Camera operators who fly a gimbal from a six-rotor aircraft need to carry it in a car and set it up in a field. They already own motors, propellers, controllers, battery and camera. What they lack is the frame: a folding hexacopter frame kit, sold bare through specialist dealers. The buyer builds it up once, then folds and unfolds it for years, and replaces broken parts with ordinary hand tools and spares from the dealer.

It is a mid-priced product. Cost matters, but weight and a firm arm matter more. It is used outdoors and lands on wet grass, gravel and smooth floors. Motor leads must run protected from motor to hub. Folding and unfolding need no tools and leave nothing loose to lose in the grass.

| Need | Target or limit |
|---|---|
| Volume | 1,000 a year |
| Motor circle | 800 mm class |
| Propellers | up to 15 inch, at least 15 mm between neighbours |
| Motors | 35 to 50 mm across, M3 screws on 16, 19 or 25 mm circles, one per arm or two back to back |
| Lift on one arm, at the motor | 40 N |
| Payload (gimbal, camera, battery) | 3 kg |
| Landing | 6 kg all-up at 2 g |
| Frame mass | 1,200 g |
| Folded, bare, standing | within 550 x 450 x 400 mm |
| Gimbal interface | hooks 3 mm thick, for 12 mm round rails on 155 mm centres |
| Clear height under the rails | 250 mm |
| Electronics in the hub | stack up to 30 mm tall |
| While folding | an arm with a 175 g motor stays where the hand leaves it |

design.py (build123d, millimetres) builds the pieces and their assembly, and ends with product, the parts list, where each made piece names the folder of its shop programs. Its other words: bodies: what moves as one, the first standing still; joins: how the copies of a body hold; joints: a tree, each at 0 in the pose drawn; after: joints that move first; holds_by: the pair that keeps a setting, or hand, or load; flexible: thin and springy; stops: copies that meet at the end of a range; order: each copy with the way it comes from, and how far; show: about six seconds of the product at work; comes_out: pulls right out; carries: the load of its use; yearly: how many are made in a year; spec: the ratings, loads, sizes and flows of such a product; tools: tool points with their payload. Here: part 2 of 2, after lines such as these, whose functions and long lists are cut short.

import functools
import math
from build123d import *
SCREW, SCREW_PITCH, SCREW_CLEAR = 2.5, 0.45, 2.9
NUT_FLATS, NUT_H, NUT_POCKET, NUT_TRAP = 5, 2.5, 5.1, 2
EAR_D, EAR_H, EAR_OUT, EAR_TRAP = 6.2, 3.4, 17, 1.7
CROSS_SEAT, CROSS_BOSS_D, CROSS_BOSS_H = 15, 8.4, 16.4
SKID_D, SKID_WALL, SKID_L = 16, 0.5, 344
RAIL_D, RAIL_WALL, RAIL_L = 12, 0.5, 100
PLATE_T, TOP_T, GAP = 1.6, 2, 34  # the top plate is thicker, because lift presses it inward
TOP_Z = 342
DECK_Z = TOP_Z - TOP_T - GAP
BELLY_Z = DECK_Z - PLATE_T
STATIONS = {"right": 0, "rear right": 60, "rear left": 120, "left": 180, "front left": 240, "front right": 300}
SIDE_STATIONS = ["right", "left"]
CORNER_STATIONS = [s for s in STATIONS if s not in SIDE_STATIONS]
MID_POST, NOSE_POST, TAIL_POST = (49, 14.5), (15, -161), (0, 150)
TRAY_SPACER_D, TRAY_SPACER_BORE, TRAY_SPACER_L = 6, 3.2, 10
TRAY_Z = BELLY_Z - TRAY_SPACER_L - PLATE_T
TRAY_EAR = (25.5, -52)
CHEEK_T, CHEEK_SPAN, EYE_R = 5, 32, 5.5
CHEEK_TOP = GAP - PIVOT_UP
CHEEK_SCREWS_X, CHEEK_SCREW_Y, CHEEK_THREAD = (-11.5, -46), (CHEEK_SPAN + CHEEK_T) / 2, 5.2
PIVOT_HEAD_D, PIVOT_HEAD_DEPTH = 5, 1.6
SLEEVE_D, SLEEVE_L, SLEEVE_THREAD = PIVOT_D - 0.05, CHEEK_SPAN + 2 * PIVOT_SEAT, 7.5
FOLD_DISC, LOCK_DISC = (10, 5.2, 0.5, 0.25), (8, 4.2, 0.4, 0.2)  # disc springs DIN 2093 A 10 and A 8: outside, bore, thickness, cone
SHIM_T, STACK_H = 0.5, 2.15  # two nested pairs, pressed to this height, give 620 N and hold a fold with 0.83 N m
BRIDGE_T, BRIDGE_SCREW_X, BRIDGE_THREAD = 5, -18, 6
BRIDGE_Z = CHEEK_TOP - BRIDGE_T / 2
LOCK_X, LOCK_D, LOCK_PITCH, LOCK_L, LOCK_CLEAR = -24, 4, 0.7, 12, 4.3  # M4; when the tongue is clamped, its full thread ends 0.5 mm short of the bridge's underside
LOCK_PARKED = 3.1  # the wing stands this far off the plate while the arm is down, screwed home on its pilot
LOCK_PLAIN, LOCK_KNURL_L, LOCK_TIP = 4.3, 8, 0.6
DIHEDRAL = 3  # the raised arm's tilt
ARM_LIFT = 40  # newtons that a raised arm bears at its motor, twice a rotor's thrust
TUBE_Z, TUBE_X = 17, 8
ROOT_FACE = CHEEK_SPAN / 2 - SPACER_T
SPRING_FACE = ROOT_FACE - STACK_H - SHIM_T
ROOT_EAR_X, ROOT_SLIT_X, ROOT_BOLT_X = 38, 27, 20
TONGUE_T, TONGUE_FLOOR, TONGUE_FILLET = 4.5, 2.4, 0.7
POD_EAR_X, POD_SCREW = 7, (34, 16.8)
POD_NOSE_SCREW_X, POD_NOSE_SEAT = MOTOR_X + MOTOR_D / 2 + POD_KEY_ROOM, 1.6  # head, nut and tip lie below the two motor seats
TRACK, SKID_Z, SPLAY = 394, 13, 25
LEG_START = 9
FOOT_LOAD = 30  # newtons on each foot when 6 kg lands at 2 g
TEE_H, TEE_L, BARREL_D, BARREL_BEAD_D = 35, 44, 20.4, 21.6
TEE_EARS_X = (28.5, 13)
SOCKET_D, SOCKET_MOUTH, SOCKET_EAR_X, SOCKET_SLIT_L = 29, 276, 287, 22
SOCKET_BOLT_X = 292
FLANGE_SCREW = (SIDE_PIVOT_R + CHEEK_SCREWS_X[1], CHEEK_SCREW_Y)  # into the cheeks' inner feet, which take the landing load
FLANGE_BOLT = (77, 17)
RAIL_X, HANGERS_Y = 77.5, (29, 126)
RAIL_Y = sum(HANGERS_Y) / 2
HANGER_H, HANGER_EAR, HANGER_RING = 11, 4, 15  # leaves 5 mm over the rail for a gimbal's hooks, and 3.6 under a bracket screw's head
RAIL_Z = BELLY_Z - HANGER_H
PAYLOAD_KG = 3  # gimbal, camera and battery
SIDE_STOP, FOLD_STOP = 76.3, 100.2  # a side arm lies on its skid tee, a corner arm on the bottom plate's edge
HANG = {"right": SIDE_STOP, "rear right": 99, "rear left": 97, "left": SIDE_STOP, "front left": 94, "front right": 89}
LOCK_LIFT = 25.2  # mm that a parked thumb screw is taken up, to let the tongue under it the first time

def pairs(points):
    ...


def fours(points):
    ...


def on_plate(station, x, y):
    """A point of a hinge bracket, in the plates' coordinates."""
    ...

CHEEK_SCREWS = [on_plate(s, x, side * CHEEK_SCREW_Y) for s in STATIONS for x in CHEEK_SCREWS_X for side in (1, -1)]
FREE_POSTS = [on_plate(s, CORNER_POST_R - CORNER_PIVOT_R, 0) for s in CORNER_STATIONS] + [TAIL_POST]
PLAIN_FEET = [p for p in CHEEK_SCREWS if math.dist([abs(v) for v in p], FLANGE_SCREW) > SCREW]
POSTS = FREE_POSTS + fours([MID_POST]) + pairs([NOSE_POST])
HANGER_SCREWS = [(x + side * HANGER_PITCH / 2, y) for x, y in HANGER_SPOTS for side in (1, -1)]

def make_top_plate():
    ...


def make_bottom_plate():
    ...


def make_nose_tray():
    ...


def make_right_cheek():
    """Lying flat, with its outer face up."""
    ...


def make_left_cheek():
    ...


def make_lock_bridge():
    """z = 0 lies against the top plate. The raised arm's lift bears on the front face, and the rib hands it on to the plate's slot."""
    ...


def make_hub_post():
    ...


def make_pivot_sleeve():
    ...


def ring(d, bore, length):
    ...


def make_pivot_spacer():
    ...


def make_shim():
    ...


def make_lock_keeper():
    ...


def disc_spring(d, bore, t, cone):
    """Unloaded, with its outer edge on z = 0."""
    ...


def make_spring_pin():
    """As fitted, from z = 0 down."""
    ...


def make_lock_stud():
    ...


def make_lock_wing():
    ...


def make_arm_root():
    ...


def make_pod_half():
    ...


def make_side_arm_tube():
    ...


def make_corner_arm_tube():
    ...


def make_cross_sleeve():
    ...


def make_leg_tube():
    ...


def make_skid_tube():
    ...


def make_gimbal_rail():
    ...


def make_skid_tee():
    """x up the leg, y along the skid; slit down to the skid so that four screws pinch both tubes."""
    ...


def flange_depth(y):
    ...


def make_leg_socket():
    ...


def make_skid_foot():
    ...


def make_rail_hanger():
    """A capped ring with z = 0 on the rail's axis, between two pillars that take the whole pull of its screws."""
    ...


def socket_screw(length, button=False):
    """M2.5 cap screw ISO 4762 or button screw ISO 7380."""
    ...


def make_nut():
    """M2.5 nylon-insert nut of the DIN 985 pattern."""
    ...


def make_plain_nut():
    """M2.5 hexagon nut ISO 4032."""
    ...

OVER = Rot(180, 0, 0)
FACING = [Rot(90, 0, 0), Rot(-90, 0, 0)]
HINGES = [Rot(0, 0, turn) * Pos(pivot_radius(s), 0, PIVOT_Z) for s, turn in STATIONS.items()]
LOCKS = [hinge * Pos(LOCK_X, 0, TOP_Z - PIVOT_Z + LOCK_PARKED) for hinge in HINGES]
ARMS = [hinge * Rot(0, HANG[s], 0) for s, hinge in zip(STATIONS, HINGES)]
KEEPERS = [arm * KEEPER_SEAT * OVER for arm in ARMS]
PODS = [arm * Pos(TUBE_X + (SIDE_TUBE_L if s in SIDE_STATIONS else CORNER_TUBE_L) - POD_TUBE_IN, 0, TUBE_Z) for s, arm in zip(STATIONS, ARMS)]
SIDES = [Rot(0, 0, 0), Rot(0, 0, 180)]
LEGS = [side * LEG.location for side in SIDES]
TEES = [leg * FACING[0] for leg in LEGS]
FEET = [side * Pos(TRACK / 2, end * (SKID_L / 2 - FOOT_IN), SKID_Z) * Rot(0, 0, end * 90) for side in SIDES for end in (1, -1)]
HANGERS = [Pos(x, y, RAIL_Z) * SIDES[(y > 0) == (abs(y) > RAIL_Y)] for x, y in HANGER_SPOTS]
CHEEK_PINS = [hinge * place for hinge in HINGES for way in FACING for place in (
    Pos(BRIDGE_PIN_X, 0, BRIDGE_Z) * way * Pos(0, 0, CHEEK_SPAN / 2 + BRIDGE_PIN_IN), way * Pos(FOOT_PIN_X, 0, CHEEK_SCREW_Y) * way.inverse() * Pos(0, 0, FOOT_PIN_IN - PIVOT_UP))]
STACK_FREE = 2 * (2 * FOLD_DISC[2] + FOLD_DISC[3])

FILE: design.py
FOLD_DISCS = [hinge * FACING[1] * Pos(0, 0, ROOT_FACE - STACK_H / 2) * way * Pos(0, 0, lift * FOLD_DISC[2] - STACK_FREE / 2) for hinge in HINGES for way, lift in ((Pos(), 0), (Pos(), 1), (OVER, 1), (OVER, 0))]
CROSSES = [arm * Pos(ROOT_BOLT_X, 0, TUBE_Z) for arm in ARMS] + [leg * Pos(SOCKET_BOLT_X, 0) for leg in LEGS]
PIVOT_SCREWS = [hinge * way * Pos(0, 0, CHEEK_SPAN / 2 + CHEEK_T - PIVOT_HEAD_DEPTH) for hinge in HINGES for way in FACING]
BRIDGE_SCREWS = [hinge * Pos(BRIDGE_SCREW_X, 0, BRIDGE_Z) * way * Pos(0, 0, CHEEK_SPAN / 2 + CHEEK_T) for hinge in HINGES for way in FACING]


def bolted(middles, seat):
    """Places of the screws and of their nuts, on seats that lie this far above and below each middle."""
    return [m * Pos(0, 0, seat) for m in middles], [m * OVER * Pos(0, 0, seat) for m in middles]


def between(points, top, bottom):
    """Places of upright screws and their nuts."""
    return bolted([Pos(x, y, (top + bottom) / 2) * Rot(0, 0, 30) for x, y in points], (top - bottom) / 2)


BOLTS = {
    "Root": bolted([arm * Pos(ROOT_EAR_X, side * EAR_OUT, TUBE_Z) for arm in ARMS for side in (1, -1)], EAR_H),
    "Cross": bolted(CROSSES, CROSS_SEAT),
    "Pod": bolted([pod * Pos(x, side * y) for pod in PODS for x, y in ((POD_EAR_X, EAR_OUT), POD_SCREW) for side in (1, -1)], EAR_H),
    "Pod nose": bolted([pod * Pos(POD_NOSE_SCREW_X, 0) * Rot(0, 0, 30) for pod in PODS], POD_NOSE_SEAT),
    "Tee": bolted([tee * Pos(x, side * EAR_OUT) for tee in TEES for x in TEE_EARS_X for side in (1, -1)], EAR_H),
    "Socket": bolted([leg * Pos(SOCKET_EAR_X, EAR_OUT) for leg in LEGS], EAR_H),
    "Deck": between(fours([FLANGE_BOLT]), DECK_Z, BELLY_Z - flange_depth(FLANGE_BOLT[1])),
    "Hanger": between(HANGER_SCREWS, DECK_Z, RAIL_Z - HANGER_EAR),
    "Tray": between(pairs([TRAY_EAR]), DECK_Z, TRAY_Z),
}

if __name__ == "__main__":
    right_cheek, left_cheek, bridge, post = make_right_cheek(), make_left_cheek(), make_lock_bridge(), make_hub_post()
    sleeve, spacer, shim, pin, cross_sleeve = make_pivot_sleeve(), make_pivot_spacer(), make_shim(), make_spring_pin(), make_cross_sleeve()
    fold_disc, lock_disc = disc_spring(*FOLD_DISC), disc_spring(*LOCK_DISC)
    stud, wing, keeper, root, pod_half = make_lock_stud(), make_lock_wing(), make_lock_keeper(), make_arm_root(), make_pod_half()
    side_tube, corner_tube, leg_tube, skid_tube, rail = make_side_arm_tube(), make_corner_arm_tube(), make_leg_tube(), make_skid_tube(), make_gimbal_rail()
    leg_socket, tee, foot, hanger = make_leg_socket(), make_skid_tee(), make_skid_foot(), make_rail_hanger()
    tray_spacer, nut, plain_nut = ring(TRAY_SPACER_D, TRAY_SPACER_BORE, TRAY_SPACER_L), make_nut(), make_plain_nut()
    cap = {length: socket_screw(length) for length in (12, 35)}
    button = {length: socket_screw(length, True) for length in (6, 8, 10, 20, 25)}
    assembly = Compound(children=[
        Pos(0, 0, BELLY_Z) * make_bottom_plate(),  # Bottom plate-1
        Pos(0, 0, TOP_Z - TOP_T) * make_top_plate(),  # Top plate-1
        Pos(0, 0, TRAY_Z) * make_nose_tray(),  # Nose tray-1
        *[hinge * Pos(0, -CHEEK_SCREW_Y) * FACING[0] * right_cheek for hinge in HINGES],  # Right cheek
        *[hinge * Pos(0, CHEEK_SCREW_Y) * FACING[0] * left_cheek for hinge in HINGES],  # Left cheek
        *[hinge * Pos(0, 0, CHEEK_TOP) * bridge for hinge in HINGES],  # Lock bridge
        *[place * pin for place in CHEEK_PINS],  # Cheek pin
        *[Pos(x, y, DECK_Z) * post for x, y in POSTS],  # Hub post
        *[hinge * FACING[0] * Pos(0, 0, -SLEEVE_L / 2) * sleeve for hinge in HINGES],  # Pivot sleeve
        *[hinge * way * Pos(0, 0, ROOT_FACE) * spacer for hinge in HINGES for way in FACING],  # Pivot spacer
        *[hinge * FACING[1] * Pos(0, 0, SPRING_FACE) * shim for hinge in HINGES],  # Thrust shim
        *[place * fold_disc for place in FOLD_DISCS],  # Fold spring
        *[lock * stud for lock in LOCKS],  # Lock stud
        *[lock * wing for lock in LOCKS],  # Lock wing
        *[lock * Pos(0, 0, -sum(LOCK_DISC[2:])) * lock_disc for lock in LOCKS],  # Lock spring
        *[arm * root for arm in ARMS],  # Arm root
        *[place * keeper for place in KEEPERS],  # Lock keeper
        *[arm * Pos(TUBE_X, 0, TUBE_Z) * side_tube for s, arm in zip(STATIONS, ARMS) if s in SIDE_STATIONS],  # Side arm tube
        *[arm * Pos(TUBE_X, 0, TUBE_Z) * corner_tube for s, arm in zip(STATIONS, ARMS) if s in CORNER_STATIONS],  # Corner arm tube
        *[pod * way * pod_half for pod in PODS for way in (Pos(), OVER)],  # Pod half
        *[side * Pos(0, 0, BELLY_Z) * leg_socket for side in SIDES],  # Leg socket
        *[place * Pos(LEG_START, 0) * leg_tube for place in TEES],  # Leg tube
        *[place * tee for place in TEES],  # Skid tee
        *[side * Pos(TRACK / 2, -SKID_L / 2, SKID_Z) * Rot(0, 0, 90) * skid_tube for side in SIDES],  # Skid tube
        *[place * foot for place in FEET],  # Skid foot
        *[Pos(x, y - RAIL_L / 2, RAIL_Z) * Rot(0, 0, 90) * rail for x, y in fours([(RAIL_X, RAIL_Y)])],  # Gimbal rail
        *[place * hanger for place in HANGERS],  # Rail hanger
        *[place * Rot(0, 90, 0) * Pos(-CROSS_SEAT, 0) * cross_sleeve for place in CROSSES],  # Cross sleeve
        *[Pos(x, y, TRAY_Z + PLATE_T) * tray_spacer for x, y in pairs([NOSE_POST, TRAY_EAR])],  # Tray spacer
        *[Pos(x, y, TOP_Z) * button[6] for x, y in CHEEK_SCREWS + POSTS],  # Top screw
        *[Pos(x, y, BELLY_Z) * OVER * button[6] for x, y in PLAIN_FEET + FREE_POSTS],  # Bottom screw
        *[Pos(x, y, BELLY_Z - flange_depth(MID_POST[1])) * OVER * button[10] for x, y in fours([MID_POST])],  # Leg post screw
        *[Pos(x, y, BELLY_Z - flange_depth(FLANGE_SCREW[1])) * OVER * button[8] for x, y in fours([FLANGE_SCREW])],  # Flange screw
        *[Pos(x, y, TRAY_Z) * OVER * button[20] for x, y in pairs([NOSE_POST])],  # Nose post screw
        *[place * button[10] for place in BRIDGE_SCREWS],  # Bridge screw
        *[place * button[8] for place in PIVOT_SCREWS],  # Pivot screw
        *[place * cap[12] for place in BOLTS["Root"][0]],  # Root screw
        *[place * nut for place in BOLTS["Root"][1]],  # Root nut
        *[place * cap[35] for place in BOLTS["Cross"][0]],  # Cross screw
        *[place * nut for place in BOLTS["Cross"][1]],  # Cross nut
        *[place * cap[12] for place in BOLTS["Pod"][0]],  # Pod screw
        *[place * nut for place in BOLTS["Pod"][1]],  # Pod nut
        *[place * button[6] for place in BOLTS["Pod nose"][0]],  # Pod nose screw
        *[place * plain_nut for place in BOLTS["Pod nose"][1]],  # Pod nose nut
        *[place * cap[12] for place in BOLTS["Tee"][0]],  # Tee screw
        *[place * nut for place in BOLTS["Tee"][1]],  # Tee nut
        *[place * cap[12] for place in BOLTS["Socket"][0]],  # Socket screw
        *[place * nut for place in BOLTS["Socket"][1]],  # Socket nut
        *[place * button[10] for place in BOLTS["Deck"][0]],  # Deck screw
        *[place * nut for place in BOLTS["Deck"][1]],  # Deck nut
        *[place * button[25] for place in BOLTS["Hanger"][0]],  # Hanger screw
        *[place * nut for place in BOLTS["Hanger"][1]],  # Hanger nut
        *[place * button[20] for place in BOLTS["Tray"][0]],  # Tray screw
        *[place * nut for place in BOLTS["Tray"][1]],  # Tray nut
    ])


def copies(piece, count, group=0):
    """Names of count copies in a row: those of one arm, hinge or leg."""
    return [f"{piece}-{group * count + k + 1}" for k in range(count)]


def way(place, x, y, z):
    return [round(v, 6) for v in (place * Pos(x, y, z)).position - place.position]


def put(names, direction, travel):
    return {"put": names, "from": direction, "travel": travel}


def bolt_steps(kind, count, group=0, length=12, off=8):
    """The screws of one joint go in, then their nuts."""
    screws, nuts = (places[group * count] for places in BOLTS[kind])
    return [put(copies(f"{kind} screw", count, group), way(screws, 0, 0, 1), length + 2), put(copies(f"{kind} nut", count, group), way(nuts, 0, 0, 1), off)]


def arm_tube(station):
    return f"Side arm tube-{SIDE_STATIONS.index(station) + 1}" if station in SIDE_STATIONS else f"Corner arm tube-{CORNER_STATIONS.index(station) + 1}"


def cross_steps(k):
    return [put(copies("Cross sleeve", 1, k), way(CROSSES[k], 0, 0, 1), 2 * CROSS_SEAT + 5), *bolt_steps("Cross", 1, k, 35)]


def post_steps(k, screw):
    return [put(copies("Hub post", 1, k), ABOVE, 10), put([screw], BELOW, 22)]


def hinge_steps(k, station):
    """Stacked along the pivot; the last two screws draw the left cheek down and press the disc springs."""
    along, back = way(HINGES[k], 0, 1, 0), way(HINGES[k], 0, -1, 0)
    pins, spacers = copies("Cheek pin", 4, k), copies("Pivot spacer", 2, k)
    right_screws, left_screws = zip(copies("Pivot screw", 2, k), copies("Bridge screw", 2, k))
    return [{"put": copies("Right cheek", 1, k)}, put(pins[:1], along, 6), put(pins[1:2], BELOW, 6),
            put(copies("Pivot sleeve", 1, k), along, 6), put(copies("Lock bridge", 1, k), along, 6), put(list(right_screws), back, 12),
            {"group": f"{station} arm", "steps": arm_steps(k, station)},
            *[put([name], along, SLEEVE_L) for name in [spacers[0], f"@{station} arm", *copies("Thrust shim", 1, k), *copies("Fold spring", 4, k), spacers[1]]],
            {"group": f"left cheek {k + 1}", "steps": [{"put": copies("Left cheek", 1, k)}, put(pins[2:3], back, 6), put(pins[3:], BELOW, 6)]},
            put([f"@left cheek {k + 1}"], along, 6), put(list(left_screws), along, 12)]


def foot_steps(k, station):
    """The screws that come up into the four feet of a bracket, from beside its hanging arm."""
    steps = []
    for side in (1, -1):
        feet = [on_plate(station, x, side * CHEEK_SCREW_Y) for x in CHEEK_SCREWS_X]
        screws = [f"{kind} screw-{n + 1}" for kind, spots in (("Bottom", PLAIN_FEET), ("Flange", fours([FLANGE_SCREW]))) for n, spot in enumerate(spots) if any(math.dist(spot, foot) < SCREW for foot in feet)]
        steps.append({"put": screws, "path": [[0, 0, -28], way(HINGES[k], 0, side * 30, 0)]})
    return steps


def rail_steps(k):
    """The rail goes into its outer hanger, and the inner one shuts it in."""
    inward = way(HANGERS[k], 0, -1, 0)
    return [{"put": copies("Gimbal rail", 1, k), "path": [[0, 5 * inward[1], 0], [0, 0, -20]]}, {"put": copies("Rail hanger", 1, k), "path": [[0, 4.3 * inward[1], 0], [0, 0, -20]]}, *bolt_steps("Hanger", 2, k, 25, 10)]


def arm_steps(k, station):
    arm, (upper, lower) = ARMS[k], copies("Pod half", 2, k)
    return [{"put": [arm_tube(station)]}, put(copies("Arm root", 1, k), way(arm, -1, 0, 0), 45), put(copies("Lock keeper", 1, k), way(KEEPERS[k], 0, 0, 1), 5), *cross_steps(k), *bolt_steps("Root", 2, k),
            put([lower], way(arm, 0, 0, -1), 30), put([upper], way(arm, 0, 0, 1), 30), *bolt_steps("Pod", 4, k, 20), *bolt_steps("Pod nose", 1, k, 20)]


def leg_steps(k):
    return [{"put": copies("Skid tee", 1, k)}, put(copies("Skid tube", 1, k), [0, 1, 0], SKID_L / 2 + TEE_L), put(copies("Leg tube", 1, k), way(LEGS[k], 1, 0, 0), 35), *bolt_steps("Tee", 4, k),
            *[put([name], way(place, 1, 0, 0), 25) for name, place in zip(copies("Skid foot", 2, k), FEET[2 * k:])]]


ABOVE, BELOW = [0, 0, 1], [0, 0, -1]
NUMBERED = list(enumerate(STATIONS))
POST_SCREWS = copies("Bottom screw", len(PLAIN_FEET + FREE_POSTS))[len(PLAIN_FEET):] + copies("Leg post screw", 4) + copies("Nose post screw", 2)
TURN_LOCKED, TURN_OUT = (round(lift / LOCK_PITCH * 360) for lift in (TONGUE_T + sum(LOCK_DISC[2:]) - LOCK_PARKED, LOCK_LIFT))
NYLON, LAMINATE, ALLOY = "PA6-GF30", "FR4", "aluminium 6061-T6"  # FR4 is the glass-epoxy laminate, bare of copper under a black gloss mask

MADE = {
    "Top plate": (LAMINATE, "#2b2c2e plastic"), "Bottom plate": (LAMINATE, "#2b2c2e plastic"), "Nose tray": (LAMINATE, "#2b2c2e plastic"),
    "Right cheek": (ALLOY, "aluminium"), "Left cheek": (ALLOY, "aluminium"), "Lock bridge": (ALLOY, "aluminium"),
    "Hub post": (ALLOY, "black anodised"), "Pivot sleeve": ("aluminium 7075-T6", "orange anodised"), "Pivot spacer": (ALLOY, "orange anodised"),
    "Cross sleeve": (ALLOY, "aluminium"), "Lock stud": ("stainless steel 303", "stainless steel"), "Lock wing": (NYLON, "#ffa218 plastic"),
    "Arm root": (NYLON, "black plastic"), "Pod half": (NYLON, "black plastic"), "Leg socket": (NYLON, "black plastic"), "Skid tee": (NYLON, "black plastic"), "Rail hanger": (NYLON, "black plastic"),
    "Side arm tube": (ALLOY, "black anodised"), "Corner arm tube": (ALLOY, "black anodised"), "Leg tube": (ALLOY, "black anodised"),
    "Skid tube": (ALLOY, "black anodised"), "Gimbal rail": (ALLOY, "black anodised"), "Skid foot": ("rubber EPDM", "black rubber"),
}
# All screws are stainless A2-70; those that clamp nylon are tightened to 0.2 N m, the others to 0.5
# Screws in tapped aluminium, and the pod nose screw in its plain nut, go in with medium threadlocker, which is no join of its own
SCREWS = {
    "Top": "ISO7380 M2.5x6", "Bottom": "ISO7380 M2.5x6", "Leg post": "ISO7380 M2.5x10", "Nose post": "ISO7380 M2.5x20", "Bridge": "ISO7380 M2.5x10", "Pivot": "ISO7380 M2.5x8",
    "Root": "ISO4762 M2.5x12", "Cross": "ISO4762 M2.5x35", "Pod": "ISO4762 M2.5x12", "Pod nose": "ISO7380 M2.5x6", "Tee": "ISO4762 M2.5x12", "Socket": "ISO4762 M2.5x12",
    "Flange": "ISO7380 M2.5x8", "Deck": "ISO7380 M2.5x10", "Hanger": "ISO7380 M2.5x25", "Tray": "ISO7380 M2.5x20",
}
LOCK_NUT = {"bought": "nylon-insert lock nut M2.5, DIN 985 pattern, 5 across flats, 3.5 high", "material": "stainless steel", "finish": "stainless steel", "grams": 0.35,
            "threads": [{"male": False, "d": SCREW, "pitch": SCREW_PITCH, "from": [0, 0, 0], "to": [0, 0, NUT_H]}]}
DISC_STEEL = {"material": "spring steel 51CrV4", "finish": "phosphated, dark grey", "flexible": True}
PIECES = {name: {"folder": name.lower().replace(" ", "_"), "material": material, "finish": finish} for name, (material, finish) in MADE.items()}
PIECES["Lock stud"]["threads"] = [{"male": True, "d": LOCK_D, "pitch": LOCK_PITCH, "from": [0, 0, -LOCK_PLAIN], "to": [0, 0, -LOCK_L]}]
PIECES["Lock bridge"]["threads"] = [{"male": False, "d": LOCK_D, "pitch": LOCK_PITCH, "from": [LOCK_X, 0, 0], "to": [LOCK_X, 0, -BRIDGE_T]}]

# The kit is sold bare: motors, speed controllers, boards, battery and their cables are the buyer's.
product = {
    "name": "Folding hexacopter frame, 800 mm",
    "yearly": 1000,
    "pieces": {
        **PIECES,
        **{f"{kind} screw": {"bought": size, "finish": "stainless steel"} for kind, size in SCREWS.items()},
        **{f"{kind} nut": LOCK_NUT for kind in BOLTS if kind != "Pod nose"},
        "Pod nose nut": {"bought": "ISO4032 M2.5", "finish": "stainless steel"},  # with threadlocker; a lock nut would stand out of the motor seat
        "Fold spring": {"bought": "disc spring DIN 2093 A, 10 x 5.2 x 0.5, 329 N", "grams": 0.22, **DISC_STEEL},
        "Lock spring": {"bought": "disc spring DIN 2093 A, 8 x 4.2 x 0.4, 210 N", "grams": 0.11, **DISC_STEEL},
        "Lock keeper": {"bought": "neoprene washer M3, 3.2 x 7 x 1.5, 70 Shore A", "material": "rubber CR", "finish": "black rubber", "grams": 0.064},
        "Thrust shim": {"bought": "shim ring 5 x 10 x 0.5, steel, DIN 988", "material": "steel strip, cold rolled", "finish": "steel", "grams": 0.231},
        "Cheek pin": {"bought": "slotted spring pin ISO 8752 2 x 5, heavy duty, 2.82 kN", "material": "spring steel", "finish": "oiled spring steel", "grams": 0.073, "flexible": True},
        "Tray spacer": {"bought": "aluminium round spacer M3 x 10, plain, outside 6", "material": "aluminium", "finish": "black anodised", "grams": 0.55},
    },
    "bodies": {
        "frame": ["Bottom plate-1"],
        **{f"{s} arm": [*copies("Arm root", 1, k), *copies("Lock keeper", 1, k), *copies("Thrust shim", 1, k), arm_tube(s), *copies("Cross sleeve", 1, k), *copies("Pod half", 2, k),
                        *[name for kind, count in (("Root", 2), ("Cross", 1), ("Pod", 4), ("Pod nose", 1)) for part in ("screw", "nut") for name in copies(f"{kind} {part}", count, k)]] for k, s in NUMBERED},
        **{f"{s} thumb screw": [f"Lock {part}-{k + 1}" for part in ("stud", "wing", "spring")] for k, s in NUMBERED},
    },
    "joins": [
        *[[f"Lock wing-{k + 1}", f"Lock stud-{k + 1}", "overmould"] for k, s in NUMBERED],
        *[[f"Lock keeper-{k + 1}", f"Arm root-{k + 1}", "glue"] for k, s in NUMBERED],  # rubber-toughened cyanoacrylate
        *[[name, arm_tube(s), "clamp"] for k, s in NUMBERED for name in copies("Arm root", 1, k) + copies("Pod half", 2, k)],
        *[[f"{outer}-{k}", f"{inner}-{k}", "clamp"] for k in (1, 2) for outer, inner in (("Leg socket", "Leg tube"), ("Skid tee", "Leg tube"), ("Skid tee", "Skid tube"))],
        *[[name, f"Skid tube-{k + 1}", "press"] for k in (0, 1) for name in copies("Skid foot", 2, k)],
        *[[f"Rail hanger-{k + 1}", f"Gimbal rail-{k % 4 + 1}", "press"] for k in range(len(HANGERS))],
        *[[pin, f"{side} cheek-{k + 1}", "press"] for k, s in NUMBERED for n, side in enumerate(("Right", "Left")) for pin in copies("Cheek pin", 2, 2 * k + n)],
    ],
    "joints": [
        # A thumb screw is lifted from its parking place once, to go through its tongue. After that it is only backed off, and folds with the arm in its keeper;
        *[{"name": f"{s} lock", "type": "screw", "on": "frame", "moves": f"{s} thumb screw", "at": LOCKS[k].position, "axis": ABOVE, "pitch": LOCK_PITCH, "range": [0, TURN_OUT], "comes_out": True} for k, s in NUMBERED],
        *[{"name": f"{s} fold", "type": "hinge", "on": "frame", "moves": f"{s} arm", "at": HINGES[k].position, "axis": way(HINGES[k], 0, -1, 0),
           "range": [0 if s in SIDE_STATIONS else HANG[s] - FOLD_STOP, HANG[s] + DIHEDRAL], "after": {f"{s} lock": TURN_OUT}, "holds_by": [f"Fold spring-{4 * k + 1}", f"Thrust shim-{k + 1}"]} for k, s in NUMBERED],
    ],
    "stops": [
        *[{"joint": f"{s} lock", "at": 0, "between": [f"Lock stud-{k + 1}", "Top plate-1"]} for k, s in NUMBERED],
        *[{"joint": f"{s} fold", "at": HANG[s] + DIHEDRAL, "between": [f"Arm root-{k + 1}", f"Lock bridge-{k + 1}"]} for k, s in NUMBERED],
        *[{"joint": f"{s} fold", "at": HANG[s] - FOLD_STOP, "between": [f"Arm root-{k + 1}", "Bottom plate-1"]} for k, s in NUMBERED if s in CORNER_STATIONS],
        *[{"joint": f"{s} fold", "at": 0, "between": [f"Pod half-{2 * k + 2}", f"Skid tee-{SIDE_STATIONS.index(s) + 1}"]} for k, s in NUMBERED if s in SIDE_STATIONS],
    ],
    "order": [
        {"put": ["Bottom plate-1"]},
        put(copies("Leg socket", 2), BELOW, 20), put(copies("Deck screw", 4), ABOVE, 12),
        *[{"put": [name], "path": [[0, 0, -7], [0, math.copysign(30, y), 0]]} for name, (x, y) in zip(copies("Deck nut", 4), fours([FLANGE_BOLT]))],
        *[step for k in range(4, 8) for step in (put(copies("Rail hanger", 1, k), BELOW, 12), *bolt_steps("Hanger", 2, k, 25, 10))],
        put(copies("Tray spacer", 4), BELOW, 12), put(["Nose tray-1"], BELOW, 12), *bolt_steps("Tray", 2, length=20),
        *[step for k, screw in enumerate(POST_SCREWS) for step in post_steps(k, screw)],
        *[step for k, s in enumerate(SIDE_STATIONS) for step in ({"group": f"{s} leg", "steps": leg_steps(k)}, put([f"@{s} leg"], way(LEGS[k], -1, 0, 0), 45), *cross_steps(len(ARMS) + k), *bolt_steps("Socket", 1, k))],
        *[step for k, s in NUMBERED for step in ({"group": f"{s} hinge", "steps": hinge_steps(k, s)}, {"put": [f"@{s} hinge"], "path": [[0, 0, 3], way(HINGES[k], 90, 0, 0)]}, *foot_steps(k, s))],
        *[step for k in range(4) for step in rail_steps(k)],
        put(["Top plate-1"], ABOVE, 20), put(copies("Top screw", len(CHEEK_SCREWS + POSTS)), ABOVE, 8),
        # The wing is moulded round its stud with the spring in place, not pushed on
        *[step for k, s in NUMBERED for step in ({"group": f"{s} thumb screw", "steps": [{"put": copies("Lock stud", 1, k)}, put(copies("Lock spring", 1, k), ABOVE, 10), put(copies("Lock wing", 1, k), ABOVE, 10)]},
                                                 put([f"@{s} thumb screw"], ABOVE, 15))],
    ],
    "show": [
        {"move": {f"{s} lock": TURN_OUT for s in STATIONS}, "seconds": 1.2},
        {"move": {f"{s} fold": HANG[s] + DIHEDRAL for s in STATIONS}, "seconds": 2.8},
        {"move": {f"{s} lock": TURN_LOCKED for s in STATIONS}, "seconds": 2},
    ],
    "carries": [{"on": copies("Gimbal rail", 4), "newtons": PAYLOAD_KG * 10}],
    "tools": [{"on": "Gimbal rail-3", "at": [0, 0, RAIL_Z], "payload_kg": PAYLOAD_KG}],  # midway between the four rails, which share the load
    "spec": {"grams": 1200, "mates": [["Pod half-1", "PCD 25"]],
             "loads": [*[{"joint": f"{s} fold", "newtons": ARM_LIFT} for s in ("right", "front right")], {"on": "Skid foot-2", "newtons": FOOT_LOAD, "way": ABOVE}]},
}
